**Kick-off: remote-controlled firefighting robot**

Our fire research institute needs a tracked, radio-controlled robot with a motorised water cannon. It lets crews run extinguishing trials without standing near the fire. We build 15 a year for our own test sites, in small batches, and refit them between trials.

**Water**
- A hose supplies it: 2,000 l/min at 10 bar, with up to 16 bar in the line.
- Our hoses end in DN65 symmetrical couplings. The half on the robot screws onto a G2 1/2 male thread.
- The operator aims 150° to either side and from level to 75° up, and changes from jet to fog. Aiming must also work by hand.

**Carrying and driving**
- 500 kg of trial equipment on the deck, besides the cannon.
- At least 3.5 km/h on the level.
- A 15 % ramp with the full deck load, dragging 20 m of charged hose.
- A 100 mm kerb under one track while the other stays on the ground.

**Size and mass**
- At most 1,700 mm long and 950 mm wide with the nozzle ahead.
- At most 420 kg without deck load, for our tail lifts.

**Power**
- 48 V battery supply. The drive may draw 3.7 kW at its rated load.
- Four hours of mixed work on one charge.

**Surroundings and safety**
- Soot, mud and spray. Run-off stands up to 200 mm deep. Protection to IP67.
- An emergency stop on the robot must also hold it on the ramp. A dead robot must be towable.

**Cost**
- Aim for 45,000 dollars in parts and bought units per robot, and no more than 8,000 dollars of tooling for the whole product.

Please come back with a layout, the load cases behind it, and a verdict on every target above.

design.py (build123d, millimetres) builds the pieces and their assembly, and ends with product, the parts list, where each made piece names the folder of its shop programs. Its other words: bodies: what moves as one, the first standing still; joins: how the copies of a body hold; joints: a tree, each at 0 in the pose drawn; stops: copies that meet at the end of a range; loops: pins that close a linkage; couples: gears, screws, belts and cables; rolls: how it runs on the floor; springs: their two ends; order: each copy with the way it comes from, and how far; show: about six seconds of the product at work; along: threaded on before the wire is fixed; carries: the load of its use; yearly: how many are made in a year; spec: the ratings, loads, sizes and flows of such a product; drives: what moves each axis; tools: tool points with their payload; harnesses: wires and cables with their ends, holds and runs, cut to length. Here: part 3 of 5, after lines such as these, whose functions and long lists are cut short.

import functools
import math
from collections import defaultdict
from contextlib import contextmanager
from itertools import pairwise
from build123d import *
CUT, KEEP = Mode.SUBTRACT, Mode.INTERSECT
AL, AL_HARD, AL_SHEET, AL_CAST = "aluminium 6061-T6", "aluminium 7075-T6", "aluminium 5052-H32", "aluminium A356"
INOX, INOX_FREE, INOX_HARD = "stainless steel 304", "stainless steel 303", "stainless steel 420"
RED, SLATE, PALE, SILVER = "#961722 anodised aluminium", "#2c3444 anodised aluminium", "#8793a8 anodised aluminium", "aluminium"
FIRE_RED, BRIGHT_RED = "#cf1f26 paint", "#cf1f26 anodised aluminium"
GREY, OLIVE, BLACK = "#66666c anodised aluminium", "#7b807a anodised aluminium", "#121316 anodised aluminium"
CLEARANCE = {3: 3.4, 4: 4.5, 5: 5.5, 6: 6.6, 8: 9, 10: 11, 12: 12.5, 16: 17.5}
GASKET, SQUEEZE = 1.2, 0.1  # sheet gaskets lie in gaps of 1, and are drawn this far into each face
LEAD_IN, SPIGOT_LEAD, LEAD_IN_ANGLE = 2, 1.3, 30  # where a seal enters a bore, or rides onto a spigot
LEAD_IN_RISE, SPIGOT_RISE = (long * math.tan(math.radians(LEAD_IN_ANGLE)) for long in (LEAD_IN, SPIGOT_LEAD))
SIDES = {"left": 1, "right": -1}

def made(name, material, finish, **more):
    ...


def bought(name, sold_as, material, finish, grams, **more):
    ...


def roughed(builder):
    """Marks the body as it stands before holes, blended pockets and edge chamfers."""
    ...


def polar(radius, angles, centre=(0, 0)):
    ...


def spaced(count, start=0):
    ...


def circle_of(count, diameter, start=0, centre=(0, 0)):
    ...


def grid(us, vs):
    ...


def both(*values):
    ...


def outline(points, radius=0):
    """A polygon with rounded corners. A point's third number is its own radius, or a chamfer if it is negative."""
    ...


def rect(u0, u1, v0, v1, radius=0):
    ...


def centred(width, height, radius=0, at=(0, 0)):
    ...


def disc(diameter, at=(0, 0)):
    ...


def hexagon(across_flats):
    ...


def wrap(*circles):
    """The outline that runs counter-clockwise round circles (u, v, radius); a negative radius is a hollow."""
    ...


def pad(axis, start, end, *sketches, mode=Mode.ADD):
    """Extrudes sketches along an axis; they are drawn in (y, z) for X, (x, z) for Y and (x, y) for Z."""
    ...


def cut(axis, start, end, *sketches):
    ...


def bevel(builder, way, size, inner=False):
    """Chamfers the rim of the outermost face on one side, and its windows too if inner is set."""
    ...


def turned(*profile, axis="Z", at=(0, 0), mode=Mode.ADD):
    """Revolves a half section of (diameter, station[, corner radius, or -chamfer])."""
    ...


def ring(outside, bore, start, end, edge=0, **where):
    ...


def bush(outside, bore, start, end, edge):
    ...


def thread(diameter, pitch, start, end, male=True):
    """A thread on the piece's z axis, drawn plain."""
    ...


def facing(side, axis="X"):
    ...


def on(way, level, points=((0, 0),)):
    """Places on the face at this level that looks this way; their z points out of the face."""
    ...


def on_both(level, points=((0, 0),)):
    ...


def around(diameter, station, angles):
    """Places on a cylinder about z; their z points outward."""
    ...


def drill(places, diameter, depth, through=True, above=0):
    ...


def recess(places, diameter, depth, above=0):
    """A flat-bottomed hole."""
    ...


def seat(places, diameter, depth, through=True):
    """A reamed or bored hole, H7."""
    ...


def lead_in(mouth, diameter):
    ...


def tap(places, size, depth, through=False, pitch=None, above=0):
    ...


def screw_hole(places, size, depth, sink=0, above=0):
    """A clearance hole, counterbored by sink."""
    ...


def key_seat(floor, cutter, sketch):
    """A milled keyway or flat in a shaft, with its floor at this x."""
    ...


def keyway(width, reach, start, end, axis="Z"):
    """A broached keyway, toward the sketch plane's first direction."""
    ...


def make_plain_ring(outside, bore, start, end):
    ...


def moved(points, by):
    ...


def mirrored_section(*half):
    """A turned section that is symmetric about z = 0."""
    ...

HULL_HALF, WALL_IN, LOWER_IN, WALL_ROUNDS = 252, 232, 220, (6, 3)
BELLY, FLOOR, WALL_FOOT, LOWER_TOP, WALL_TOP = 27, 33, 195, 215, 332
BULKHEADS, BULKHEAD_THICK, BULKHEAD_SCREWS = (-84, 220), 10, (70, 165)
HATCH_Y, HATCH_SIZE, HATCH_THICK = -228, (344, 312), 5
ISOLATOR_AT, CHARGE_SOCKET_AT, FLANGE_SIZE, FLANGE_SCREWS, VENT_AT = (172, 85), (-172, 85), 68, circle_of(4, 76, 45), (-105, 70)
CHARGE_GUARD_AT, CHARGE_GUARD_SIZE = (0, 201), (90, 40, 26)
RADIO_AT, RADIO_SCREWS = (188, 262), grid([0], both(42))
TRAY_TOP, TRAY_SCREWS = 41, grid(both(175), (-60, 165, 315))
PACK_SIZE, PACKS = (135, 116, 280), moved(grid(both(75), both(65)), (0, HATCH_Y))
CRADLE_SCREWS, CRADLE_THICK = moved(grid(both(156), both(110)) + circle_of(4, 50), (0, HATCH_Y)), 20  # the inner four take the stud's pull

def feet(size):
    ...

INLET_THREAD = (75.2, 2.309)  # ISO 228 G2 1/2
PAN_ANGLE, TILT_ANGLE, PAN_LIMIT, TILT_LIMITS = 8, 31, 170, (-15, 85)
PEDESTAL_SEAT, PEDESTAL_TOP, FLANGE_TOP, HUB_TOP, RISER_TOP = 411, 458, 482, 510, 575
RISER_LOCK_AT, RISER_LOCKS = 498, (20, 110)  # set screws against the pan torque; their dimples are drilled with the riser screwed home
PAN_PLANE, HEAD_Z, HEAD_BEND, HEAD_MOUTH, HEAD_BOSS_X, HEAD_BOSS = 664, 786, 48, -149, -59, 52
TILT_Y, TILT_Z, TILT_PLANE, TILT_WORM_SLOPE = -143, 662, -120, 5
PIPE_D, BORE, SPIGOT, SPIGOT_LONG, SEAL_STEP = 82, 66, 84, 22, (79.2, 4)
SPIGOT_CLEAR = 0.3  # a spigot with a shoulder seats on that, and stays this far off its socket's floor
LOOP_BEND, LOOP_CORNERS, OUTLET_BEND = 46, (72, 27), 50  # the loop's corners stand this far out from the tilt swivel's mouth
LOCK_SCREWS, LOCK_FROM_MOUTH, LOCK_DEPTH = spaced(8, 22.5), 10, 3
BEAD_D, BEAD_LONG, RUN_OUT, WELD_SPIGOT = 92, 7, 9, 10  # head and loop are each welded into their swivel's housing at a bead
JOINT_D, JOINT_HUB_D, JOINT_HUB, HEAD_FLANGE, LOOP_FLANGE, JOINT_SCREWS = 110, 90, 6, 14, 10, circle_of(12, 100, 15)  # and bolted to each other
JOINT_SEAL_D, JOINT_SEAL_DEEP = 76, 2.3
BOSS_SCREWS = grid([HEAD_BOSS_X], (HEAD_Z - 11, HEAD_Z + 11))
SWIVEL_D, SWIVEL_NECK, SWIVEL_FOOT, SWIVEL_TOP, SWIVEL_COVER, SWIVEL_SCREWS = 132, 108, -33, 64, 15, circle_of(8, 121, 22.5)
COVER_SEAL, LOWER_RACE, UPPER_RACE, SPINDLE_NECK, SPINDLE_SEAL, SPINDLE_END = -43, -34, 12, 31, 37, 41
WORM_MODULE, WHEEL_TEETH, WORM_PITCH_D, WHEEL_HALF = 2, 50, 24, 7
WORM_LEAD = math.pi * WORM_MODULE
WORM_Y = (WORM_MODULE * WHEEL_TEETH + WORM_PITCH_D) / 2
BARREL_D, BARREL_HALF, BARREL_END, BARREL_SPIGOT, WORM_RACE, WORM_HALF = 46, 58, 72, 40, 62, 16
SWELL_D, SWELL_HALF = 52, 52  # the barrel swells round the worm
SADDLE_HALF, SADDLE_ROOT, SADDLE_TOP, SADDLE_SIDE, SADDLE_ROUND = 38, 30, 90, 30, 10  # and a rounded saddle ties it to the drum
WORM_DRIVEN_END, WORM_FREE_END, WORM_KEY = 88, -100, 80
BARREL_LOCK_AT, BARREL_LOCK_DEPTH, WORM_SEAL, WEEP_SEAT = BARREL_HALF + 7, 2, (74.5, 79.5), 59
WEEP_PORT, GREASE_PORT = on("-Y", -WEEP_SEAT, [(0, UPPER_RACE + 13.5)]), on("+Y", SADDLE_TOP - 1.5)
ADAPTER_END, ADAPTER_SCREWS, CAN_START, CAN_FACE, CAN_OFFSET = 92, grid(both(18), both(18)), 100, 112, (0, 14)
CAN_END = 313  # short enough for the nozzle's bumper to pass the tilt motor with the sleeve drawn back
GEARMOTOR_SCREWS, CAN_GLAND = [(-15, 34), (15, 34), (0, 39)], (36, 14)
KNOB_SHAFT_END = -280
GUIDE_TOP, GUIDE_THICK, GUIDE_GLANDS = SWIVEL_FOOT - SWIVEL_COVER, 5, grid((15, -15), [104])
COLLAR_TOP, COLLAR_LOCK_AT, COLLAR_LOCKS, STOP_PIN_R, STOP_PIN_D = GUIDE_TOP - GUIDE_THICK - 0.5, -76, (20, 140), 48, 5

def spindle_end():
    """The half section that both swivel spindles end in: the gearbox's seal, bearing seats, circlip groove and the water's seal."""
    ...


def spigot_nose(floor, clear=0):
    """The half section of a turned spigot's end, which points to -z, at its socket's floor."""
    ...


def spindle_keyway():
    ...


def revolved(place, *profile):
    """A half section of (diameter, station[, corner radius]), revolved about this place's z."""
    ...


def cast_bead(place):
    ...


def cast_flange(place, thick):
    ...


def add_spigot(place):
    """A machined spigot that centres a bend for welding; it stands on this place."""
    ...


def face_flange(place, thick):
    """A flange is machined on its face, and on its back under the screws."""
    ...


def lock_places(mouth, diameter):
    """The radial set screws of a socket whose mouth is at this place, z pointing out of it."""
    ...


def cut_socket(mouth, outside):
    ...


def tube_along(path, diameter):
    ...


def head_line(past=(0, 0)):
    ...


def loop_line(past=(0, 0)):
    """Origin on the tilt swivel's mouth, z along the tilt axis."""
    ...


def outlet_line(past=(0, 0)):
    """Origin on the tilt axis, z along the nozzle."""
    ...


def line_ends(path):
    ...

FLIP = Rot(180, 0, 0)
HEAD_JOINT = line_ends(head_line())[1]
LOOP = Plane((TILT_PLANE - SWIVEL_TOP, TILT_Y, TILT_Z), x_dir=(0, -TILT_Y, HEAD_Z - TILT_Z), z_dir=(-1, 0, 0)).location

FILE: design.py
@made("Riser", AL_HARD, "#4b4c48 anodised aluminium")
def make_riser():
    foot, hub, top = 484 - PAN_PLANE, HUB_TOP - PAN_PLANE + 0.2, RISER_TOP - PAN_PLANE
    with BuildPart() as riser:
        turned((64, foot), (92, foot), (92, foot + 2.4), (100, foot + 2.4), (100, hub - 4), (96, hub - 4), (96, hub), (108, hub, -0.5), (108, top, -1), (86, top), *spindle_end())
        thread(100, 2, foot + 2.4, hub - 4)
        spindle_keyway()
        roughed(riser)
        recess(around(100, RISER_LOCK_AT - PAN_PLANE, RISER_LOCKS), 6.2, 5)
        recess(around(86, COLLAR_LOCK_AT, COLLAR_LOCKS), 6.2, LOCK_DEPTH)
    return riser.part


@made("Tilt spindle", AL_HARD, "#4b4c48 anodised aluminium")
def make_tilt_spindle():
    mouth = SWIVEL_FOOT - SWIVEL_COVER - 2
    tip = mouth - SPIGOT_LONG
    with BuildPart() as spindle:
        turned((64, tip), *spigot_nose(tip), (SPIGOT - 0.08, mouth), (86, mouth), *spindle_end())
        spindle_keyway()
        roughed(spindle)
        recess(lock_places(Location((0, 0, mouth), (0, 0, 0)), SPIGOT), 6.2, LOCK_DEPTH)
    return spindle.part


def swivel_casting(stock=0):
    """The outside of the swivel housing, with draft from the worm's plane and this much stock on its ends."""
    lean = 2 * math.tan(math.radians(1.2))
    foot, top = SWIVEL_FOOT - stock, SWIVEL_TOP + stock
    waist = rect(-SADDLE_HALF, SADDLE_HALF, SADDLE_ROOT, SADDLE_TOP, SADDLE_ROUND + 3)
    turned((0, foot), (SWIVEL_D + 2 + lean * foot, foot), (SWIVEL_D + 2, 0), (SWIVEL_D + 2 - lean * 14, 14, 30), (SWIVEL_NECK, 50, 30), (SWIVEL_NECK - lean * (top - 50), top), (0, top))
    turned(*mirrored_section((SWELL_D, SWELL_HALF - 4, 5), (BARREL_D, SWELL_HALF, 3), (BARREL_D, BARREL_HALF), (0, BARREL_HALF)), axis="X", at=(WORM_Y, 0))
    for side in (-1, 1):
        cheek = Solid.extrude_taper(waist if waist.normal_at().Z * side > 0 else -waist, Vector(0, 0, side * SADDLE_SIDE), 2)
        add(cheek.fillet(SADDLE_ROUND, cheek.faces().sort_by(Axis((0, 0, 0), (0, 0, side)))[-1].edges()))


@made("Swivel housing", AL_CAST, FIRE_RED)
def make_swivel_housing():
    below, barrel = functools.partial(on, "-Z"), [(WORM_Y, 0)]
    with BuildPart() as housing:
        swivel_casting()
        ring(BARREL_SPIGOT - 0.06, 0, -BARREL_END, BARREL_END, axis="X", at=barrel[0])
        recess(below(SWIVEL_FOOT), 110, UPPER_RACE - SWIVEL_FOOT)
        seat(below(UPPER_RACE), 99.98, 10, False)
        recess(below(UPPER_RACE + 10), 95, 10)
        recess(on("+Z", SWIVEL_TOP), SPIGOT, WELD_SPIGOT + 0.5)
        seat(below(UPPER_RACE + 20), 76, SWIVEL_TOP - WELD_SPIGOT - 0.5 - UPPER_RACE - 20)
        lead_in(below(UPPER_RACE + 20)[0], 76)
        seat(on_both(BARREL_END, barrel), 31.98, BARREL_END - WORM_RACE, False)
        recess(on_both(WORM_RACE, barrel), 29, WORM_RACE)
        tap(below(SWIVEL_FOOT, SWIVEL_SCREWS), 5, 12)
        dimples = grid(both(BARREL_LOCK_AT), [WORM_Y])  # the worm's thrust goes through these
        recess(on("+Z", BARREL_SPIGOT / 2, dimples) + below(-BARREL_SPIGOT / 2, dimples), 6.1, BARREL_LOCK_DEPTH)
        recess(WEEP_PORT + GREASE_PORT, 14, 0, above=7)
        tap(WEEP_PORT, 6, 12, True)
        tap(GREASE_PORT, 6, 15.5, True)
    return housing.part


@made("Swivel cover", AL, BLACK)
def make_swivel_cover():
    foot = SWIVEL_FOOT - SWIVEL_COVER
    with BuildPart() as cover:
        turned((86.2 + 2 * LEAD_IN_RISE, foot), (136, foot, -2), (136, SWIVEL_FOOT, -0.5), (109.9, SWIVEL_FOOT), (109.9, LOWER_RACE + 10, -0.8), (99.98, LOWER_RACE + 10, -0.5), (99.98, LOWER_RACE), (94, LOWER_RACE), (94, -38), (86.2, -38), (86.2, foot + LEAD_IN))
        screw_hole(on("-Z", foot, SWIVEL_SCREWS), 5, SWIVEL_COVER)
    return cover.part


WHEEL_BACKLASH, WHEEL_D_OVER, WHEEL_WRAP = 0.3, 107, 13


def wheel_shift(z):
    """How far the teeth stand out beside the middle plane, where they wrap the worm."""
    return WHEEL_WRAP - math.sqrt(WHEEL_WRAP ** 2 - z ** 2)


@bought("Worm wheel", "throated worm wheel to DIN 3975, CuSn12, module 2, 50 teeth, one start, right hand, bore 80, keyway 10", "phosphor bronze", "bronze", 670)
def make_worm_wheel():
    """By DIN 3996 its flanks bear 250 MPa at 65 N m and 325 at 110, of the 425 that bronze takes."""
    radius, angle, throat = WORM_MODULE * WHEEL_TEETH / 2, math.radians(20), WORM_PITCH_D / 2 - WORM_MODULE
    over = WORM_Y - WHEEL_D_OVER / 2
    lip = math.sqrt(throat ** 2 - over ** 2)

    def flank(z, side):
        for r in (radius + wheel_shift(z) + k * WORM_MODULE for k in (-1.25, 0, 1.25)):
            pressure = math.acos(radius * math.cos(angle) / r)
            half = ((WORM_LEAD / 2 + WHEEL_BACKLASH) / 2 - wheel_shift(z) * math.tan(angle)) / radius - math.tan(angle) + angle + math.tan(pressure) - pressure
            yield *polar(r, [math.degrees(side * half + z * WORM_MODULE / WORM_PITCH_D / radius)])[0], z

    def gap(z):
        a, b = list(flank(z, -1)), list(flank(z, 1))
        return Wire([Edge.make_three_point_arc(*a), Edge.make_line(a[2], b[2]), Edge.make_three_point_arc(*b[::-1]), Edge.make_line(b[0], a[0])])
    one_gap = Solid.make_loft([gap(share * (WHEEL_HALF + 0.2)) for share in (-1, -0.5, 0, 0.5, 1)])
    with BuildPart() as wheel:
        turned((80.09, LOWER_RACE + 10), (86, LOWER_RACE + 10), (86, LOWER_RACE + 11), (93, LOWER_RACE + 11), (93, -WHEEL_HALF), (WHEEL_D_OVER, -WHEEL_HALF),
               (WHEEL_D_OVER, -lip), (2 * (WORM_Y - throat ** 2 / over), 0, throat), (WHEEL_D_OVER, lip),
               (WHEEL_D_OVER, WHEEL_HALF), (93, WHEEL_HALF), (93, UPPER_RACE - 1), (86, UPPER_RACE - 1), (86, UPPER_RACE), (80.09, UPPER_RACE))
        add([one_gap.moved(Rot(0, 0, a)) for a in spaced(WHEEL_TEETH, 180 / WHEEL_TEETH)], mode=CUT)
        keyway(10, 42.6, LOWER_RACE + 10, UPPER_RACE)
    return wheel.part


WORM_TIP, WORM_ROOT = WORM_PITCH_D + 2 * WORM_MODULE, WORM_PITCH_D - 2.4 * WORM_MODULE
WORM_JOURNAL = 12.01  # m5, for bearings 7201


def worm_gap(diameter):
    return WORM_LEAD / 2 + (diameter - WORM_PITCH_D) * math.tan(math.radians(20))


@made("Worm", INOX_HARD, "stainless steel")
def make_worm():  # its thread is hardened and polished, its journals ground
    start = -4 * WORM_LEAD
    gap = outline([(d / 2, start + s * worm_gap(d) / 2) for d, s in ((WORM_ROOT, -1), (WORM_TIP + 1, -1), (WORM_TIP + 1, 1), (WORM_ROOT, 1))]).moved(Plane.XZ.location)
    one_turn = Solid.sweep(gap, Wire([Edge.make_helix(WORM_LEAD, WORM_LEAD, WORM_PITCH_D / 2, (0, 0, start))]), is_frenet=True)
    with BuildPart() as worm:
        turned((0, WORM_FREE_END), (WORM_JOURNAL, WORM_FREE_END, -0.5), (WORM_JOURNAL, -WORM_RACE), (17, -WORM_RACE), (17, -WORM_HALF), (WORM_TIP, -WORM_HALF), (WORM_TIP, WORM_HALF), (17, WORM_HALF),
               (17, WORM_RACE), (WORM_JOURNAL, WORM_RACE), (WORM_JOURNAL, WORM_DRIVEN_END, -0.5), (0, WORM_DRIVEN_END))
        for k in range(8):
            add(one_turn.moved(Pos(0, 0, k * WORM_LEAD)), mode=CUT)
        key_seat(3.5, 3, centred(4, 10, 2, (0, WORM_KEY)))
        key_seat(5, 6, rect(-7, 7, WORM_FREE_END - 4, WORM_FREE_END + 14, 3.5))
    return worm.part


@made("Worm coupling", INOX_FREE, "stainless steel")
def make_worm_coupling():
    with BuildPart() as sleeve:
        turned((12.06, BARREL_END + 0.3), (17, BARREL_END + 0.3), (22, BARREL_END + 3), (22, CAN_FACE - 0.5, -0.5), (12.06, CAN_FACE - 0.5))
        keyway(4, 7.8, BARREL_END, CAN_FACE)
    return sleeve.part


def barrel_screws(outside, angles):
    return around(outside, BARREL_LOCK_AT, angles)


@made("Motor adapter", AL, SILVER)
def make_motor_adapter():
    with BuildPart() as block:
        pad("Z", BARREL_HALF + 0.2, ADAPTER_END, centred(52, 52, 6))
        cut("Z", BARREL_END, ADAPTER_END, disc(26))
        roughed(block)
        seat(on("-Z", BARREL_HALF + 0.2), BARREL_SPIGOT, BARREL_END - BARREL_HALF - 0.2, False)
        tap(on("+Z", ADAPTER_END, ADAPTER_SCREWS), 4, 11)
        tap(barrel_screws(52, (0, 180)), 6, 6.5, True)
    return block.part


@made("Worm end cap", AL, BRIGHT_RED)
def make_worm_end_cap():
    with BuildPart() as cap:
        turned((BARREL_SPIGOT, BARREL_HALF + 0.2, -0.5), (52, BARREL_HALF + 0.2, -1), (52, BARREL_END + 3.5, 4), (34, BARREL_END + 3.5), (34, WORM_SEAL[1], -1), (19, WORM_SEAL[1], -0.4), (19, WORM_SEAL[0]), (13, WORM_SEAL[0]),
               (13, BARREL_END + 1), (26, BARREL_END + 1), (26, BARREL_END), (BARREL_SPIGOT, BARREL_END))
        tap(barrel_screws(52, (0, 180)), 6, 6.5, True)
    return cap.part


@made("Can base", AL, BLACK)
def make_can_base():
    """On the can's own axis."""
    back = [-c for c in CAN_OFFSET]
    with BuildPart() as base:
        turned((0, ADAPTER_END), (98, ADAPTER_END, -1), (98, CAN_START), (86, CAN_START), (86, CAN_START + 3), (90, CAN_START + 3), (90, CAN_FACE, -1), (0, CAN_FACE))
        thread(90, 1.5, CAN_FACE, CAN_START + 3)
        drill(on("+Z", CAN_FACE, [back]), 24, CAN_FACE - ADAPTER_END)
        screw_hole(on("+Z", CAN_FACE, moved(ADAPTER_SCREWS, back)), 4, CAN_FACE - ADAPTER_END, 8)
        screw_hole(on("+Z", CAN_FACE, moved(GEARMOTOR_SCREWS, back)), 5, CAN_FACE - ADAPTER_END)
        tap(on("+Z", CAN_FACE, moved([CAN_GLAND], back)), 12, CAN_FACE - ADAPTER_END, True, 1.5)
    return base.part


@made("Motor can", AL, BLACK)
def make_motor_can():
    with BuildPart() as can:
        turned((90, CAN_START), (98, CAN_START, -0.5), (98, 132), (94, 134), (94, CAN_END), (86, CAN_END), (86, CAN_FACE + 5), (91, CAN_FACE + 5), (91, CAN_FACE + 1), (90, CAN_FACE + 1))
        thread(90, 1.5, CAN_START, CAN_FACE + 1, False)
    return can.part


@made("Can end", AL, BLACK)
def make_can_end():
    with BuildPart() as cap:
        turned((78, CAN_END - 12), (85.8, CAN_END - 12, -0.8), (85.8, CAN_END), (94, CAN_END), (94, CAN_END + 26, 15), (0, CAN_END + 26), (0, CAN_END + 16), (78, CAN_END + 16))
    return cap.part


GEARMOTOR = "DC motor 24 V 50 W with spur gearbox, 100 rpm, 3.3 N m, and a battery-free absolute multi-turn encoder, CANopen"


@bought("Gearmotor encoder", GEARMOTOR, "aluminium", "aluminium", 110)
def make_gearmotor_encoder():
    """It counts without power too, so the axis's angle is known after a stop and after the knob has been turned."""
    with BuildPart() as encoder:
        ring(36, 0, 280, 316, 1, at=CAN_OFFSET)
    return encoder.part


@bought("Gearmotor case", GEARMOTOR, "steel", "zinc steel", 1450)
def make_gearmotor_case():
    with BuildPart() as case:
        turned((0, CAN_FACE), (62, CAN_FACE), (62, 170), (56, 170), (56, 280), (0, 280), at=CAN_OFFSET)
        pad("Z", 175, 200, rect(20, 41, CAN_GLAND[1] - 7, CAN_GLAND[1] + 7, 2))  # lead outlet
        cut("Z", CAN_FACE, CAN_FACE + 20, disc(12.1))
        tap(on("-Z", CAN_FACE, GEARMOTOR_SCREWS), 5, 12)
    return case.part


@bought("Gearmotor shaft", GEARMOTOR, "steel", "steel", 40)
def make_gearmotor_shaft():
    with BuildPart() as shaft:
        ring(12, 0, WORM_DRIVEN_END + 1, CAN_FACE + 19.9, 0.5)
        pad("X", 4, 7.5, centred(3.98, 16, 1.9, (0, 100)))
    return shaft.part


KNOB_SCREW_AT, KNOB_INSERT_AT = 12, 7.5


@made("Override knob", "PA12", "#f0c419 plastic")
def make_override_knob():
    """Origin on the end of the shaft, which comes from +z."""
    with BuildPart() as knob:
        lobes = [c for a in spaced(8) for c in ((*polar(34, [a])[0], 9), (*polar(53, [a + 22.5])[0], -15))]
        pad("Z", -14, 4, wrap(*lobes))
        fillet(knob.edges().filter_by(Plane.XY), 4)
        turned((0, 4), (68, 4), (60, 20, 3), (0, 20))
        cut("Z", 0, 20, disc(12.3))
        cut("X", 0, KNOB_INSERT_AT, disc(5.4, (0, KNOB_SCREW_AT)))
        cut("X", KNOB_INSERT_AT, 34, disc(6.4, (0, KNOB_SCREW_AT)))
    return knob.part


@bought("Knob insert", "knurled heat-set insert M5 x 7, for a 6.4 hole", "brass", "brass", 1)
def make_knob_insert():
    with BuildPart() as insert:
        ring(6.5, 0, 0, 7, 0.4)
        tap(on("+Z", 7), 5, 7, True)
    return insert.part


@made("Knob shaft", INOX_FREE, "stainless steel")
def make_knob_shaft():
    with BuildPart() as shaft:
        ring(12, 0, KNOB_SHAFT_END, WORM_FREE_END)
        key_seat(5, 6, rect(-7, 7, KNOB_SHAFT_END - 4, KNOB_SHAFT_END + 18, 3.5))
        key_seat(5, 6, rect(-7, 7, WORM_FREE_END - 14, WORM_FREE_END + 4, 3.5))
        roughed(shaft)
    return shaft.part


@made("Knob sleeve", INOX_FREE, "stainless steel")
def make_knob_sleeve():
    with BuildPart() as sleeve:
        bush(22, 12.1, WORM_FREE_END - 14, WORM_FREE_END + 14, 0.5)
        tap([p for z in both(7) for p in around(22, WORM_FREE_END + z, [0])], 5, 5.5, True)
    return sleeve.part


@bought("Circlip", "shaft circlip DIN 471 80 x 2.5, groove 76.5 x 2.65", "spring steel", "blackened steel", 30, flexible=True)
def make_circlip():
    with BuildPart() as clip:
        pad("Z", 0, 2.5, disc(89, (-1, 0)))
        cut("Z", 0, 2.5, disc(76.5), *[disc(3, (40, y)) for y in both(8)])
        cut("Z", 0, 2.5, rect(0, 50, -4, 4))
    return clip.part


@bought("Weep valve", "one-way relief plug M6, opens at 0.1 bar, IP67", "brass", "chrome", 4)
def make_weep_valve():  # lets out, and shows, what passes the water's seal
    with BuildPart() as valve:
        pad("Z", 0, 4, hexagon(9))
        ring(6, 0, -6, 7, 0.5)
        thread(6, 1, 0, -6)
    return valve.part


@bought("Grease nipple", "flat grease nipple M6, DIN 3404, with its cap", "steel", FIRE_RED, 5)
def make_grease_nipple():
    with BuildPart() as nipple:
        pad("Z", 0, 4, hexagon(9))
        turned((0, -6), (6, -6), (6, 7), (14, 7), (14, 11, 1.5), (0, 11))
        pad("Z", 7, 8.5, rect(0, 16, -3, 3, 2.5))  # the cap's tab
        thread(6, 1, 0, -6)
    return nipple.part


@made("Stop collar", AL_HARD, SILVER)
def make_stop_collar():
    """Its pin ends the pan's travel, so that neither motor nor knob can wind up the cables."""
    with BuildPart() as collar:
        ring(106, 86.1, RISER_TOP - PAN_PLANE, COLLAR_TOP, 0.5)
        seat(on("+Z", COLLAR_TOP, [(0, -STOP_PIN_R)]), STOP_PIN_D, 11, False)
        tap(around(106, COLLAR_LOCK_AT, COLLAR_LOCKS), 6, 10.5, True)
    return collar.part


@made("Cable guide", INOX, "stainless steel")
def make_cable_guide():  # carries the cables round the riser; its nose meets the stop pin
    nose = STOP_PIN_R * math.sin(math.radians(PAN_LIMIT)) - STOP_PIN_D / 2
    half = [(nose, 44.5, 0.5), (nose, 54, 2), (36, 47), (31, 120, 14)]
    with BuildPart() as guide:
        pad("Z", GUIDE_TOP - GUIDE_THICK, GUIDE_TOP, outline(half + [(-p[0], *p[1:]) for p in reversed(half)], 5))
        cut("Z", GUIDE_TOP - GUIDE_THICK, GUIDE_TOP, *[disc(CLEARANCE[5], p) for p in SWIVEL_SCREWS[1:3]])
        roughed(guide)
        tap(on("+Z", GUIDE_TOP, GUIDE_GLANDS), 20, GUIDE_THICK, True, 1.5)
    return guide.part


def head_casting():
    foot, mouth = line_ends(head_line())
    add(tube_along(head_line(), PIPE_D))
    cast_bead(foot)
    cast_flange(mouth, HEAD_FLANGE)
    for side in (-1, 1):
        loft([centred(38 + grow, 48 + grow, 8, (HEAD_BOSS_X, HEAD_Z)).moved(Pos(0, side * y, 0) * Plane.XZ.location) for y, grow in ((20, 3), (HEAD_BOSS, 0))])


@made("Head bend", AL_CAST, FIRE_RED)
def make_head_bend():
    foot, mouth = line_ends(head_line())
    with BuildPart() as bend:
        head_casting()
        add_spigot(foot)
        add(tube_along(head_line((WELD_SPIGOT, 0)), BORE), mode=CUT)
        face_flange(mouth, HEAD_FLANGE)
        recess([mouth], JOINT_SEAL_D, JOINT_SEAL_DEEP)
        screw_hole([mouth * Pos(*p) for p in JOINT_SCREWS], 4, HEAD_FLANGE)
        tap(on("+Y", HEAD_BOSS, BOSS_SCREWS) + on("-Y", -HEAD_BOSS, BOSS_SCREWS), 6, 12)
    return bend.part


def loop_casting():
    lower, upper = line_ends(loop_line())
    add(tube_along(loop_line(), PIPE_D))
    cast_bead(lower)
    cast_flange(upper, LOOP_FLANGE)


@made("Loop bend", AL_CAST, FIRE_RED)
def make_loop_bend():
    lower, upper = line_ends(loop_line())
    with BuildPart() as bend:
        loop_casting()
        add_spigot(lower)
        add(tube_along(loop_line((WELD_SPIGOT, 0)), BORE), mode=CUT)
        face_flange(upper, LOOP_FLANGE)
        screw_hole([LOOP.inverse() * HEAD_JOINT * Pos(*p) * FLIP for p in JOINT_SCREWS], 4, LOOP_FLANGE)
    return bend.part


def outlet_casting():
    add(tube_along(outlet_line(), PIPE_D))
    for end in line_ends(outlet_line()):
        add([Solid.make_cylinder(50, 24, Plane(end * FLIP)), Solid.make_cone(50, 36, 8, Plane(end * FLIP).offset(24))])


@made("Outlet bend", AL_CAST, FIRE_RED)
def make_outlet_bend():
    with BuildPart() as bend:
        outlet_casting()
        add(tube_along(outlet_line(), BORE), mode=CUT)
        for mouth in line_ends(outlet_line()):
            cut_socket(mouth, 100)
    return bend.part


# ---------------------------------------------------------------- nozzle: z along the jet, from the tilt axis; y toward its top
OUTLET_MOUTH, NOZZLE_START, GASKET_AT, SPIDER_END, BASE_END, BARREL_START, STEM_END, NOZZLE_MOUTH = OUTLET_BEND + SPIGOT_LONG, 94, 114, 136, 273, 253, 361, 391
BASE_D, BARREL_THREAD = 128, 100
SPIDER_D, SPIDER_SEAL_D, SPIDER_SEAL_DEEP = 71.9, 66.6, 1.6  # an O-ring in this step seals the spider on the base's shoulder
JET_GAP, BAFFLE_D, BAFFLE_FACE, SLEEVE_STROKE = 3.3, 94, 407, 40  # 2000 l/min at 10 bar; drawn back, the teeth stand in the sheet of water
SLEEVE_START, SLEEVE_GROOVE, SLEEVE_D, SLEEVE_BORE, SLEEVE_SEAL = 314, 336, 124, 104, 380
JET_REACTION, SLEEVE_PORT_ANGLE = 1500, 210
SLEEVE_PORT = around(SLEEVE_D - 2, 366, [SLEEVE_PORT_ANGLE])
NOZZLE_FACE, FOG_RING_D, FOG_TEETH, FOG_SLOT, FOG_FLOOR = 444, 143, 36, 5, 431
BUMPER_START, BUMPER_STEP, BUMPER_D, BUMPER_ROUND = 384, 398, 178, 6
BUMPER_SEAT, BUMPER_STRETCH = 119, 0.6  # its lip lies in a groove behind the fog ring
SCALLOPS, SCALLOP_D, SCALLOP_TIP, SCALLOP_FLOOR, SCALLOP_LEAN = spaced(10, 22), 42, 434, 81, 7
CLAMP, CLAMP_D, CLAMP_TOP, CLAMP_SCREWS, CLAMP_SCREWS_AT, ACTUATOR_SCREWS = (168, 214), 140, 74, spaced(4, 45), 202, grid(both(26), [178])
ACTUATOR_Y, ACTUATOR_BACK, ACTUATOR_GEARS, ACTUATOR_FRONT, POST_AT, POST_FOOT, POST_D = 97, 128, 188, 252, 328, 61, 22


@made("Outlet adapter", AL, BRIGHT_RED)
def make_outlet_adapter():
    (size, pitch), floor = INLET_THREAD, OUTLET_MOUTH - SPIGOT_LONG
    with BuildPart() as adapter:
        turned((62, floor + SPIGOT_CLEAR, -1), *spigot_nose(floor, SPIGOT_CLEAR), (SPIGOT - 0.08, OUTLET_MOUTH), (92, OUTLET_MOUTH), (92, NOZZLE_START - 3, -1), (71, NOZZLE_START - 3), (71, NOZZLE_START + 2),
               (size, NOZZLE_START + 2), (size, GASKET_AT, -1.5), (62, GASKET_AT))
        thread(size, pitch, GASKET_AT, NOZZLE_START + 2)
        recess(lock_places(Pos(0, 0, OUTLET_MOUTH), SPIGOT), 6.2, LOCK_DEPTH)
    return adapter.part


@made("Nozzle gasket", "rubber EPDM", "black rubber", flexible=True)
def make_nozzle_gasket():
    with BuildPart() as gasket:
        ring(72, 62, GASKET_AT - 0.25, GASKET_AT + 2.25)  # 2.5 thick, squeezed to 2
    return gasket.part


@made("Nozzle base", AL, OLIVE)
def make_nozzle_base():
    size, pitch = INLET_THREAD
    with BuildPart() as base:
        turned((size, NOZZLE_START), (94, NOZZLE_START, -2), (94, CLAMP[0] - 16), (BASE_D, CLAMP[0] - 4), (BASE_D, CLAMP[1] + 20, 100), (112, BASE_END, -1.5), (BARREL_THREAD, BASE_END),
               (BARREL_THREAD, BARREL_START + 4), (BARREL_THREAD + 1, BARREL_START + 4), (BARREL_THREAD + 1, BARREL_START), (84, BARREL_START), (84, CLAMP[0] + 10),
               (64, SPIDER_END + 4), (64, SPIDER_END), (72, SPIDER_END), (72, GASKET_AT + 4), (76, GASKET_AT + 4), (76, GASKET_AT - 1), (size, GASKET_AT - 1))
        thread(size, pitch, NOZZLE_START, GASKET_AT - 1, False)
        thread(BARREL_THREAD, 2, BASE_END, BARREL_START + 4, False)
        recess(around(BASE_D, CLAMP_SCREWS_AT, CLAMP_SCREWS), 6.2, 4)  # drilled with the nozzle screwed home
    return base.part


@made("Nozzle barrel", AL, "#82866f anodised aluminium")
def make_nozzle_barrel():
    land, groove = SLEEVE_BORE - 0.25, SLEEVE_BORE - 4.8
    with BuildPart() as barrel:
        turned((84, BARREL_START), (92, BARREL_START), (92, BARREL_START + 2.4), (BARREL_THREAD, BARREL_START + 2.4), (BARREL_THREAD, BASE_END - 4), (96, BASE_END - 4), (96, BASE_END + 0.2), (land, BASE_END + 0.2),
               (land, SLEEVE_SEAL - 2), (groove, SLEEVE_SEAL - 2), (groove, SLEEVE_SEAL + 2), (land, SLEEVE_SEAL + 2), (land, NOZZLE_MOUTH, -1.5), (84, NOZZLE_MOUTH, -1))
        thread(BARREL_THREAD, 2, BARREL_START + 2.4, BASE_END - 4)
    return barrel.part


@made("Vane spider", AL_HARD, GREY)
def make_vane_spider():
    window = outline([(2, 13), (13, 2), (31.5, 2), (29.5, 12.5, 20), (22.5, 22.5, 20), (12.5, 29.5, 20), (2, 31.5)], 3.5)
    step = SPIDER_END - SPIDER_SEAL_DEEP
    with BuildPart() as spider:
        turned((0, GASKET_AT + 2), (SPIDER_D, GASKET_AT + 2, -0.5), (SPIDER_D, step), (SPIDER_SEAL_D, step), (SPIDER_SEAL_D, SPIDER_END), (0, SPIDER_END))
        cut("Z", GASKET_AT, SPIDER_END, *[window.moved(Rot(0, 0, a)) for a in spaced(4)])
        roughed(spider)
        screw_hole(on("+Z", SPIDER_END), 10, SPIDER_END - GASKET_AT - 2)
    return spider.part


@made("Nozzle stem", INOX_FREE, "stainless steel")
def make_nozzle_stem():
    with BuildPart() as stem:
        ring(20, 0, SPIDER_END, STEM_END)
        tap(on("-Z", SPIDER_END) + on("+Z", STEM_END), 10, 22)
    return stem.part


@made("Baffle", AL_HARD, OLIVE)
def make_baffle():
    with BuildPart() as baffle:
        turned((0, STEM_END - 18), (10, STEM_END - 18, -1), (10, STEM_END - 3), (7.8, STEM_END - 3), (7.8, STEM_END), (20, STEM_END),
               (78, NOZZLE_MOUTH + JET_GAP), (BAFFLE_D, NOZZLE_MOUTH + JET_GAP), (BAFFLE_D, BAFFLE_FACE, -2), (0, BAFFLE_FACE))
        thread(10, 1.5, STEM_END - 18, STEM_END - 3)
        drill(on("+Z", BAFFLE_FACE, circle_of(2, 50)), 6, 6, False)  # for a pin spanner
        drill(on("+Z", BAFFLE_FACE, circle_of(8, 36, 22.5)), 2.5, 3, False)
    return baffle.part


@made("Spray sleeve", AL, GREY)
def make_spray_sleeve():
    tips, land = NOZZLE_FACE - 1, FOG_FLOOR - 0.5
    with BuildPart() as sleeve:
        turned((SLEEVE_BORE, SLEEVE_START, -1.5), (SLEEVE_D, SLEEVE_START, -1),
               (SLEEVE_D, SLEEVE_GROOVE), (SLEEVE_D - 1.6, SLEEVE_GROOVE), (SLEEVE_D - 1.6, SLEEVE_GROOVE + 2), (SLEEVE_D, SLEEVE_GROOVE + 2),
               (SLEEVE_D, BUMPER_START), (BUMPER_SEAT, BUMPER_START), (BUMPER_SEAT, BUMPER_STEP), (FOG_RING_D, BUMPER_STEP),
               (FOG_RING_D, tips, -1), (126, tips), (113, land), (SLEEVE_BORE, land, -0.5))
        cut("Z", FOG_FLOOR, NOZZLE_FACE, *[rect(SLEEVE_BORE / 2, FOG_RING_D / 2 + 1, -FOG_SLOT / 2, FOG_SLOT / 2).moved(Rot(0, 0, a)) for a in spaced(FOG_TEETH)])
        roughed(sleeve)
        recess(on("+Y", POST_FOOT, [(0, POST_AT)]), POST_D + 1, 0, above=3)
        tap(on("+Y", POST_FOOT, [(0, POST_AT)]), 8, 9.5, True)
        recess(SLEEVE_PORT, 12, 0, above=2)
        tap(SLEEVE_PORT, 6, 9.5, True)  # the slide is greased through this
    return sleeve.part


@made("Bumper", "rubber EPDM", "#f0c419 rubber")
def make_bumper():
    """70 Shore A. Its finger scallops are open to the rear, so that it leaves its mould."""
    lip, bore = BUMPER_SEAT - BUMPER_STRETCH, FOG_RING_D - BUMPER_STRETCH
    finger = Location((SCALLOP_FLOOR, 0, SCALLOP_TIP), (0, SCALLOP_LEAN, 0)) * Pos(SCALLOP_D / 2, 0, 0)
    with BuildPart() as bumper:
        turned((lip, BUMPER_START), (BUMPER_D - 14, BUMPER_START, 8), (BUMPER_D - 1, BUMPER_START + 28, 90), (BUMPER_D, NOZZLE_FACE, BUMPER_ROUND), (bore, NOZZLE_FACE, 1.5), (bore, BUMPER_STEP), (lip, BUMPER_STEP))
        add([revolved(Rot(0, 0, a) * finger, (0, 0), (SCALLOP_D, 0, 16), (SCALLOP_D, -60), (0, -60)) for a in SCALLOPS], mode=CUT)
    return bumper.part


@made("Actuator clamp", AL, GREY)
def make_actuator_clamp():
    with BuildPart() as clamp:
        pad("Z", *CLAMP, disc(CLAMP_D))
        pad("Z", CLAMP[0], ACTUATOR_GEARS, wrap((0, 0, CLAMP_D / 2), (30, CLAMP_TOP - 4, 4), (-30, CLAMP_TOP - 4, 4)))
        cut("Z", *CLAMP, disc(BASE_D + 0.2))
        roughed(clamp)
        tap(around(CLAMP_D, CLAMP_SCREWS_AT, CLAMP_SCREWS), 6, 6.5, True)
        tap(on("+Y", CLAMP_TOP, ACTUATOR_SCREWS), 5, 9)
    return clamp.part


ACTUATOR = f"compact linear actuator 24 V 1.4 A, 1500 N, self-locking, 8 mm/s, stroke {SLEEVE_STROKE}, end switches, IP67"


@bought("Actuator body", ACTUATOR, "aluminium", "#8d8a8c paint", 550)
def make_actuator_body():
    seam = (ACTUATOR_FRONT - 15, ACTUATOR_FRONT - 13.5)  # of its end cover
    with BuildPart() as body:
        pad("Z", ACTUATOR_BACK, ACTUATOR_FRONT, centred(40, 38, 12, (0, ACTUATOR_Y)))
        pad("Z", ACTUATOR_GEARS, ACTUATOR_FRONT, centred(62, 30, 12, (22, ACTUATOR_Y - 5)))
        pad("Z", ACTUATOR_FRONT, ACTUATOR_FRONT + 14, disc(34, (0, ACTUATOR_Y)))
        pad("Y", CLAMP_TOP, CLAMP_TOP + 5, centred(66, 18, 4, (0, ACTUATOR_SCREWS[0][1])))
        cut("Z", *seam, centred(90, 44, 0, (20, ACTUATOR_Y)))
        pad("Z", *seam, centred(38, 36, 11, (0, ACTUATOR_Y)))
        pad("Z", *seam, centred(60, 28, 11, (22, ACTUATOR_Y - 5)))
        cut("Z", ACTUATOR_GEARS, ACTUATOR_FRONT + 14, disc(20.1, (0, ACTUATOR_Y)))
        screw_hole(on("+Y", CLAMP_TOP + 5, ACTUATOR_SCREWS), 5, 5)
    return body.part


@bought("Actuator override cap", ACTUATOR, "PA6", "#f0c419 plastic", 2)
def make_actuator_override_cap():
    with BuildPart() as cap:
        ring(20, 0, ACTUATOR_FRONT, ACTUATOR_FRONT + 4, 0.8, at=(36, ACTUATOR_Y - 5))
        cut("Z", ACTUATOR_FRONT + 2.5, ACTUATOR_FRONT + 4, centred(2, 12, 0, (36, ACTUATOR_Y - 5)))
    return cap.part


@bought("Actuator rod", ACTUATOR, "brass", "brass", 120)
def make_actuator_rod():
    with BuildPart() as rod:
        ring(20, 0, ACTUATOR_GEARS + SLEEVE_STROKE + 1, POST_AT + 14, 1, at=(0, ACTUATOR_Y))
        cut("X", -10, 10, *[rect(ACTUATOR_Y + s * 7, ACTUATOR_Y + s * 11, POST_AT - 9, POST_AT + 14) for s in (-1, 1)])
        screw_hole(on("+Y", ACTUATOR_Y + 7, [(0, POST_AT)]), 8, 14)
    return rod.part


@made("Actuator post", INOX_FREE, "stainless steel")
def make_actuator_post():
    top = ACTUATOR_Y - 7 - POST_FOOT
    with BuildPart() as post:
        turned((CLEARANCE[8], 0), (POST_D, 0), (POST_D, 3), (15, 10), (15, top, -0.3), (CLEARANCE[8], top))
    return post.part


# ---------------------------------------------------------------- receiver box and beacon on the head bend
CASE_AT, CASE_SIZE, CASE_FRONT, CASE_INSIDE, CASE_BACK, LID_BACK = (-36, 838), (116, 146), 57, 62, 104, 120
LID_SCREWS, CASE_TOP_SCREWS = moved(grid(both(52), both(67)), CASE_AT), moved(grid(both(40), [62]), CASE_AT)

CASE_GLAND_Y, CASE_SIDE_GLANDS, CASE_FOOT_GLANDS, CASE_SOCKETS = 88, (804, 854), (-70, -50), (-4, -28)
MONITOR_BOARD_AT, MONITOR_BOARD, MONITOR_BOARD_SCREWS = (-48, 854), (72, 86), grid(both(31), both(38))
STRAP_TOP, STRAP_THICK, STRAP_WIDE, STRAP_RADIUS = 834, 4, 38, 6
BEACON_AT, BEACON_SCREWS = (HEAD_BOSS_X, -4), grid([HEAD_BOSS_X], (-32, 24))


def case_glands():
    return (on("+X", CASE_AT[0] + CASE_SIZE[0] / 2, grid([CASE_GLAND_Y], CASE_SIDE_GLANDS))
            + on("-Z", CASE_AT[1] - CASE_SIZE[1] / 2, grid(CASE_FOOT_GLANDS, [CASE_GLAND_Y])))


def case_sockets():
    return on("-Z", CASE_AT[1] - CASE_SIZE[1] / 2, grid(CASE_SOCKETS, [CASE_GLAND_Y]))


def case_aerial():
    return on("+Z", CASE_AT[1] + CASE_SIZE[1] / 2, [(CASE_AT[0], CASE_GLAND_Y)])


@made("Receiver plate", AL, "#a3161c paint")
def make_receiver_plate():
    slope = math.radians(TILT_WORM_SLOPE)
    steady = (TILT_PLANE, TILT_Z + WORM_Y / math.cos(slope) + ((HEAD_BOSS + CASE_FRONT) / 2 - TILT_Y) * math.tan(slope))
    with BuildPart() as plate:
        pad("Y", HEAD_BOSS, CASE_FRONT, centred(CASE_SIZE[0] + 2, CASE_SIZE[1] - 4, 8, CASE_AT))
        pad("Y", HEAD_BOSS, CASE_FRONT, wrap((*steady, 12), (-78, 784, 16)))  # an ear steadies the tilt knob's shaft against a hand's force
        cut("Y", HEAD_BOSS, CASE_FRONT, disc(13.5, steady), *[disc(CLEARANCE[6], p) for p in BOSS_SCREWS], *[disc(5, p) for p in CASE_TOP_SCREWS])
    return plate.part


@made("Receiver case", AL, "#cfd3d4 paint")
def make_receiver_case():
    with BuildPart() as case:
        pad("Y", CASE_FRONT, CASE_BACK, centred(*CASE_SIZE, 5, CASE_AT))
        cut("Y", CASE_INSIDE, CASE_BACK, centred(CASE_SIZE[0] - 9, CASE_SIZE[1] - 9, 17, CASE_AT))
        roughed(case)
        screw_hole(on("-Y", CASE_FRONT, BOSS_SCREWS), 6, CASE_INSIDE - CASE_FRONT)
        tap(on("-Y", CASE_FRONT, moved(MONITOR_BOARD_SCREWS, MONITOR_BOARD_AT)), 3, CASE_INSIDE - CASE_FRONT, True)
        tap(on("+Y", CASE_BACK, LID_SCREWS), 4, 10)
        tap(on("-Y", CASE_FRONT, CASE_TOP_SCREWS), 4, CASE_INSIDE - CASE_FRONT, True)
        tap(case_glands() + case_aerial(), 12, 5, True, 1.5)
        tap(case_sockets(), 16, 5, True, 1.5)
    return case.part


@made("Receiver lid", AL, "#cfd3d4 paint")
def make_receiver_lid():
    with BuildPart() as lid:
        pad("Y", CASE_BACK + 1, LID_BACK, centred(*CASE_SIZE, 5, CASE_AT))
        cut("Y", CASE_BACK, LID_BACK - 4, centred(CASE_SIZE[0] - 9, CASE_SIZE[1] - 9, 17, CASE_AT))
        roughed(lid)
        bevel(lid, "+Y", 1.5)
        screw_hole(on("+Y", LID_BACK, LID_SCREWS), 4, LID_BACK - CASE_BACK - 1, 4)
    return lid.part


@made("Receiver gasket", "rubber EPDM", "black rubber", flexible=True)
def make_receiver_gasket():
    with BuildPart() as gasket:
        pad("Y", CASE_BACK - SQUEEZE, CASE_BACK + GASKET - SQUEEZE, centred(*CASE_SIZE, 5, CASE_AT))
        cut("Y", CASE_BACK - SQUEEZE, CASE_BACK + GASKET, centred(CASE_SIZE[0] - 9, CASE_SIZE[1] - 9, 17, CASE_AT), *[disc(4.5, p) for p in LID_SCREWS])
    return gasket.part


@bought("Receiver antenna", "stub antenna 433 MHz, M12 x 1.5 stud with coax lead", "rubber", "black rubber", 45)
def make_receiver_antenna():
    with BuildPart() as whip:
        turned((0, 26), (11, 26), (11, 85), (6, 92), (6, 170), (9, 172), (9, 182, 2), (0, 182))
    return whip.part


@bought("Receiver antenna foot", "stub antenna 433 MHz, M12 x 1.5 stud with coax lead", "brass", "chrome", 25)
def make_receiver_antenna_foot():
    with BuildPart() as foot:
        turned((0, -6), (12, -6), (12, 0), (20, 0), (20, 18, -2), (10, 18), (10, 26), (0, 26))
        thread(12, 1.5, 0, -6)
    return foot.part


STRAP_FOOT, STRAP_END, STRAP_CORNER = 758, 34, 8


@made("Beacon strap", AL_SHEET, SILVER)
def make_beacon_strap():
    front, under = -HEAD_BOSS - STRAP_THICK, STRAP_TOP - STRAP_THICK
    with BuildPart() as strap:
        pad("X", HEAD_BOSS_X - STRAP_WIDE / 2, HEAD_BOSS_X + STRAP_WIDE / 2,
            outline([(front, STRAP_FOOT), (-HEAD_BOSS, STRAP_FOOT), (-HEAD_BOSS, under, STRAP_RADIUS), (STRAP_END, under), (STRAP_END, STRAP_TOP), (front, STRAP_TOP, STRAP_RADIUS + STRAP_THICK)]))
        pad("Y", front, STRAP_END, rect(HEAD_BOSS_X - STRAP_WIDE / 2, HEAD_BOSS_X + STRAP_WIDE / 2, STRAP_FOOT, STRAP_TOP + 20, STRAP_CORNER), mode=KEEP)
        cut("Y", front, -HEAD_BOSS, *[disc(CLEARANCE[6], p) for p in BOSS_SCREWS])
        cut("Z", under, STRAP_TOP, *[disc(CLEARANCE[5], p) for p in BEACON_SCREWS])
    return strap.part


BEACON = "LED beacon with sounder 24 V 5 W, IP67"


@bought("Beacon", BEACON, "PC", "#e2532a plastic", 190)
def make_beacon():
    with BuildPart() as beacon:
        pad("Z", 0, 10, centred(76, 76, 27))
        loft([centred(size, size, 29).moved(Pos(0, 0, z)) for size, z in ((84, 10), (80, 62))])
        tap(on("-Z", 0, moved(BEACON_SCREWS, [-c for c in BEACON_AT])), 5, 10)
    return beacon.part


@bought("Beacon lens", BEACON, "PC", "#e0303c plastic", 40)
def make_beacon_lens():
    with BuildPart() as lens:
        pad("Z", 62, 68, centred(76, 76, 29))
        turned((0, 68), (72, 68), (72, 81, 11), (0, 81))
    return lens.part


# ================================================================ ELECTRICS in the hull
DRIVERS, DRIVER_SIZE = grid(both(112), [250]), (100, 130, 36)
DRIVER_STUDS = {"U": (-28, 42), "V": (0, 42), "W": (28, 42), "+": (24, -42), "-": (-24, -42)}
DRIVER_SOCKETS = {"motor": (0, 4), "bus": (0, -16), "release": (-32, -6)}
PACK_FUSES_AT, MINUS_BAR_AT, BLOCK_SIZE = (88, -36), (-88, -36), (140, 60, 22)
BLOCK_STUDS = grid((-42, -14, 14, 42), (-15, 15))
LOAD_FUSES_AT, CONTACTOR_AT, CONTACTOR_SIZE, CONTACTOR_STUDS = (104, 40), (122, 122), (76, 56, 55), [(-14, 0), (14, 0)]
CONVERTER_AT, CONVERTER_SIZE = (-8, 55), (64, 96, 28)
VEHICLE_BOARD_AT, VEHICLE_BOARD, VEHICLE_BOARD_SCREWS = (-118, 80), (96, 120), grid(both(43), both(55)) + [(0, 0)]
BOARD_THICK, STANDOFF = 1.6, 8


def footed_unit(size, studs=(), sockets=()):
    """A unit on four M4 feet, with M6 terminal studs and signal sockets on top."""
    width, length, height = size
    with BuildPart() as unit:
        pad("Z", 0, height, centred(width, length, 3))
        cut("Z", 5, height, *[centred(16, 16, 3, (x + math.copysign(2, x), y + math.copysign(2, y))) for x, y in feet(size)])
        for spot in studs:  # without the nuts that come on them
            turned((0, height), (14, height), (14, height + 4), (6, height + 4), (6, height + 16), (0, height + 16), at=spot)
        for spot in sockets:
            pad("Z", height, height + 4, centred(24, 10, 1, spot))
        screw_hole(on("+Z", 5, feet(size)), 4, 5)
    return unit.part


@bought("Motor driver", "brushless motor controller 48 V, 60 A, 120 A peak, CAN, safe torque off, brake output with a diode-coupled 24 V release input", "aluminium", "black paint", 650)
def make_motor_driver():
    return footed_unit(DRIVER_SIZE, DRIVER_STUDS.values(), DRIVER_SOCKETS.values())


@bought("Pack fuse block", "fuse block 58 V with common bar, four MIDI fuses 30 A", "PA6", "red plastic", 220)
def make_pack_fuse_block():
    return footed_unit(BLOCK_SIZE, BLOCK_STUDS)


@bought("Load fuse block", "fuse block 58 V: two MIDI fuses 50 A on a common bar, and one of 10 A apart", "PA6", "red plastic", 220)
def make_load_fuse_block():
    return footed_unit(BLOCK_SIZE, BLOCK_STUDS)


@bought("Minus bar", "insulated bus bar 150 A, eight M6 studs", "PA6", "black plastic", 240)
def make_minus_bar():
    return footed_unit(BLOCK_SIZE, BLOCK_STUDS)


@bought("Contactor", "sealed DC contactor 150 A with precharge, coil 24 V 4 W", "PA6", "black plastic", 420)
def make_contactor():
    return footed_unit(CONTACTOR_SIZE, CONTACTOR_STUDS, [(0, -20)])


@bought("Converter", "DC converter 48 V to 24 V, 10 A", "aluminium", "aluminium", 330)
def make_converter():
    return footed_unit(CONVERTER_SIZE, (), grid([0], both(28)))


@made("Equipment plate", AL, SILVER)
def make_equipment_plate():
    units = [(DRIVER_SIZE, at) for at in DRIVERS] + [(BLOCK_SIZE, at) for at in (PACK_FUSES_AT, MINUS_BAR_AT, LOAD_FUSES_AT)] + [(CONTACTOR_SIZE, CONTACTOR_AT), (CONVERTER_SIZE, CONVERTER_AT)]
    face, thick = functools.partial(on, "+Z", TRAY_TOP), TRAY_TOP - FLOOR
    with BuildPart() as plate:
        pad("Z", FLOOR, TRAY_TOP, rect(-184, 184, -72, 326, 8))
        cut("Z", FLOOR, TRAY_TOP, rect(-50, 50, 120, 305, 12))
        roughed(plate)
        tap(face([p for size, at in units for p in moved(feet(size), at)]), 4, thick, True)
        tap(face(moved(VEHICLE_BOARD_SCREWS, VEHICLE_BOARD_AT)), 3, thick, True)
        tap(face(TRAY_SCREWS), 6, thick, True)
    return plate.part


def bare_board(size, screws):
    with BuildPart() as board:
        pad("Z", 0, BOARD_THICK, centred(*size))
        cut("Z", 0, BOARD_THICK, *[disc(3.2, p) for p in screws])
    return board.part


@made("Vehicle board", "FR4", "green")
def make_vehicle_board():
    return bare_board(VEHICLE_BOARD, VEHICLE_BOARD_SCREWS)


@made("Monitor board", "FR4", "green")
def make_monitor_board():
    return bare_board(MONITOR_BOARD, MONITOR_BOARD_SCREWS)


@bought("Standoff", "hexagon standoff M3 x 8, male and female, brass", "brass", "brass", 1.5)
def make_standoff():
    with BuildPart() as post:
        pad("Z", 0, STANDOFF, hexagon(5.5))
        pad("Z", -4.5, 0, disc(3))
        thread(3, 0.5, 0, -4.5)
        tap(on("+Z", STANDOFF), 3, 6)
    return post.part


PACK_SOCKET = (42, 30, PACK_SIZE[2] + 12)


@bought("Battery pack", "lithium-ion pack 48 V 25 Ah with protection board, thermistor, fuse and SB50 socket", "aluminium", "#2a2d33 paint", 9000)
def make_battery_pack():
    width, length, height = PACK_SIZE
    with BuildPart() as pack:
        pad("Z", 0, height, centred(width, length, 8))
        pad("Z", height, height + 23, rect(-5, PACK_SOCKET[0], PACK_SOCKET[1] - 20, PACK_SOCKET[1] + 20, 2))
        pad("Y", -16, -4, rect(-25, 55, height - 10, height + 30, 8))
        cut("Y", -16, -4, rect(-18, 48, height, height + 23, 3))
    return pack.part


@made("Battery cradle", AL, SILVER)
def make_battery_cradle():
    top = FLOOR + CRADLE_THICK
    with BuildPart() as cradle:
        pad("Z", FLOOR, top, centred(340, 272, 8, (0, HATCH_Y)))
        cut("Z", FLOOR, top, *[centred(PACK_SIZE[0] + 0.8, PACK_SIZE[1] + 0.8, 8, p) for p in PACKS])
        roughed(cradle)
        tap(on("+Z", top, CRADLE_SCREWS), 6, CRADLE_THICK, True)
        tap(on("+Z", top, [(0, HATCH_Y)]), 10, CRADLE_THICK, True)
    return cradle.part


@made("Battery clamp", AL, SILVER)
def make_battery_clamp():
    with BuildPart() as plate:
        pad("Z", 0, 6, centred(84, 190, 8))
        cut("Z", 0, 6, disc(CLEARANCE[10]))
    return plate.part


def flanged_unit():
    """A square flange, and a body that ends inside the hull in two M6 terminal studs."""
    pad("Z", 0, 12, centred(FLANGE_SIZE, FLANGE_SIZE, 6))
    pad("Z", -30, 20, disc(49))
    pad("Z", -48, -30, *[disc(6, p) for p in CONTACTOR_STUDS])
    tap(on("-Z", 0, FLANGE_SCREWS), 5, 11)


@bought("Isolator", "battery isolator switch 60 V 200 A, IP67, flange mount", "PA6", "red plastic", 260)
def make_isolator():
    with BuildPart() as switch:
        flanged_unit()
        pad("Z", 20, 38, centred(46, 12, 4))
    return switch.part


@bought("Charging socket", "two-pole keyed charging socket 60 V 50 A with screw cap, IP67, flange mount", "PA6", "black plastic", 190)
def make_charging_socket():
    with BuildPart() as inlet:
        flanged_unit()
        ring(56, 0, 15, 36, 2)
    return inlet.part


@bought("Charge guard", "ideal-diode module 60 V with a MIDI fuse 40 A", "aluminium", "black paint", 150)
def make_charge_guard():  # the socket's pins are dead until a charger feeds them
    return footed_unit(CHARGE_GUARD_SIZE, CONTACTOR_STUDS)


@bought("Hull vent", "battery-case vent M25 x 1.5: a breathing membrane, IP67, that bursts open at 0.2 bar", "PA6", "black plastic", 18)
def make_hull_vent():
    with BuildPart() as vent:
        pad("Z", 0, 6, hexagon(32))
        turned((0, -12), (25, -12), (25, 7), (36, 7), (36, 16, 4), (0, 16))
        thread(25, 1.5, 0, -12)
    return vent.part


@bought("Drain valve", "one-way drain plug M16 x 1.5 for enclosures, IP67", "stainless steel", "stainless steel", 25)
def make_drain_valve():
    with BuildPart() as valve:
        pad("Z", 0, 6, hexagon(22))
        ring(16, 0, -6, 0)
        thread(16, 1.5, 0, -6)
    return valve.part


STOP_BUTTON = "mushroom emergency stop switch for a 22 mm hole, twist release, two NC contacts, IP67"


@bought("Stop button body", STOP_BUTTON, "PA6", "yellow plastic", 42)
def make_stop_button_body():
    with BuildPart() as body:
        turned((0, -40), (20, -40), (20, -14), (22, -14), (22, 0), (44, 0), (44, 2), (29.5, 2), (29.5, 11), (16, 11), (16, 0), (0, 0))
        thread(22, 1.5, -0.5, -14)
    return body.part


@bought("Stop button head", STOP_BUTTON, "PA6", "red plastic", 14)
def make_stop_button_head():
    with BuildPart() as head:
        turned((0, 5), (15.9, 5), (15.9, 20), (40, 20), (40, 34, 8), (0, 34))
    return head.part


@bought("Stop button nut", STOP_BUTTON, "PA6", "grey plastic", 4)
def make_stop_button_nut():
    thread(22, 1.5, -5, -11, False)
    return make_plain_ring(29, 22, -11, -5)


def radio_unit():
    with BuildPart() as unit:
        pad("Z", 0, 3, centred(54, 96, 3))
        pad("Z", 3, 26, centred(54, 72, 3))
        screw_hole(on("+Z", 3, RADIO_SCREWS), 4, 3)
    return unit.part


@bought("Radio modem", "remote-control receiver 868 MHz, 24 V 2 W, serial, SMA", "aluminium", "blue paint", 140)
def make_radio_modem():
    return radio_unit()


@bought("Video transmitter", "video transmitter 2.4 GHz, 24 V 8 W, with camera supply, SMA", "aluminium", "black paint", 150)
def make_video_transmitter():
    return radio_unit()


PACK_TIES = [(math.copysign(LOWER_IN, x), -160, 190 if y < HATCH_Y else 150) for x, y in PACKS]
TIE_MOUNTS = {**{f"pack {k}": on(facing(-x), x, [(y, z)])[0] for k, (x, y, z) in enumerate(PACK_TIES)},
              **{f"{name} lamp {place}": on(facing(-side), side * LOWER_IN, [(y, 110)])[0] for name, side in SIDES.items() for place, y in (("rear", -190), ("front", -380))},
              **{"camera " + place: on("-X", LOWER_IN, [at])[0] for place, at in (("bay", (90, 140)), ("rear", (-200, 70)), ("front", (-360, 70)))},
              **{name: on("+Y", BULKHEADS[1] + BULKHEAD_THICK / 2, [(x, 300)])[0] for name, x in (("video", 70), ("stop", -40))},
              "release": on("+Y", BULKHEADS[1] + BULKHEAD_THICK / 2, [(20, 300)])[0] * Rot(0, 0, 90),
              **{name: on("+Y", BULKHEADS[1] + BULKHEAD_THICK / 2, [(x, 300)])[0] * Rot(0, 0, -90) for name, x in (("Monitor supply", -128), ("Monitor bus", -98))}}


@bought("Tie mount", "self-adhesive cable tie mount 25 x 25", "PA6", "white plastic", 2)
def make_tie_mount():
    with BuildPart() as mount:
        pad("Z", 0, 2, centred(25, 25, 2))
        pad("Z", 2, 6, centred(11, 8, 1))
        cut("Y", -5, 5, rect(-3, 3, 2, 4))
    return mount.part

# ================================================================ ASSEMBLY: every copy's place, body and step
# Every screw and screwed joint goes in with a thread locker that also seals; the metal faces of hull, drive housings,
# swivels and receiver case are closed on flange sealant. Neither film is drawn or listed as a join
PLACES, BODIES, ORDER, TIES = defaultdict(list), defaultdict(list), [], {}
JOINS, JOINTS, STOPS, LOOPS, COUPLES, SPRINGS, DRIVES, STEPS = [], [], [], [], [], [], [], [ORDER]
HERE, UP, DOWN, AHEAD, ASTERN = Location(), (0, 0, 1), (0, 0, -1), (0, -1, 0), (0, 1, 0)


def lift(z):
    return Pos(0, 0, z)


class Bench:
    """A frame in which pieces are placed, and the body that they belong to."""

    def __init__(self, frame, body):
        self.frame, self.body = frame, body

    def at(self, place=HERE, body=None):
        return Bench(self.frame * place, body or self.body)

    def point(self, *xyz):
        return [round(v, 3) for v in (self.frame * Pos(*xyz or (0, 0, 0))).position]

    def way(self, xyz):
        return [round(v, 6) for v in (self.frame * Pos(*xyz)).position - self.frame.position]

    def place(self, what, where=HERE):
        name = what if isinstance(what, str) else what.title
        PLACES[name].append(self.frame * where)
        BODIES[self.body].append(f"{name}-{len(PLACES[name])}")
        return BODIES[self.body][-1]

    def step(self, copies, way=None, travel=0, **more):
        STEPS[-1].append({"put": copies, **({"from": self.way(way), "travel": travel} if way else {}), **more})

    def put(self, what, where=HERE, way=None, travel=0, **more):
        copies = [self.place(what, w) for w in (where if isinstance(where, list) else [where])]
        self.step(copies, way, travel, **more)
        return copies if isinstance(where, list) else copies[0]

    def screw(self, what, places, travel=None, aside=None):
        """Puts in screws along their own axes, one step for each direction; aside is the way that they are brought from."""
        ways, copies = defaultdict(list), []
        for where in places:
            copies.append(self.place(what, where))
            ways[tuple(Bench(where, None).way(UP))].append(copies[-1])
        for way, alike in ways.items():
            travel = travel or int(what.rpartition("x")[2]) + 2
            if aside:
                self.step(alike, path=[self.way(Vector(way) * travel), self.way(aside)])
            else:
                self.step(alike, way, travel)
        return copies

    @contextmanager
    def group(self, name, way=None, travel=0, **more):
        STEPS.append([])
        yield
        steps = STEPS.pop()
        STEPS[-1].append({"group": name, "steps": steps})
        self.step(["@" + name], way, travel, **more)

    def joint(self, kind, parent, axis=UP, **more):
        JOINTS.append({"name": self.body, "type": kind, "on": parent.body, "moves": self.body, "at": self.point(), "axis": self.way(axis), **more})
        return self


def join(kind, first, *others):
    JOINS.extend([first, other, kind] for other in others)
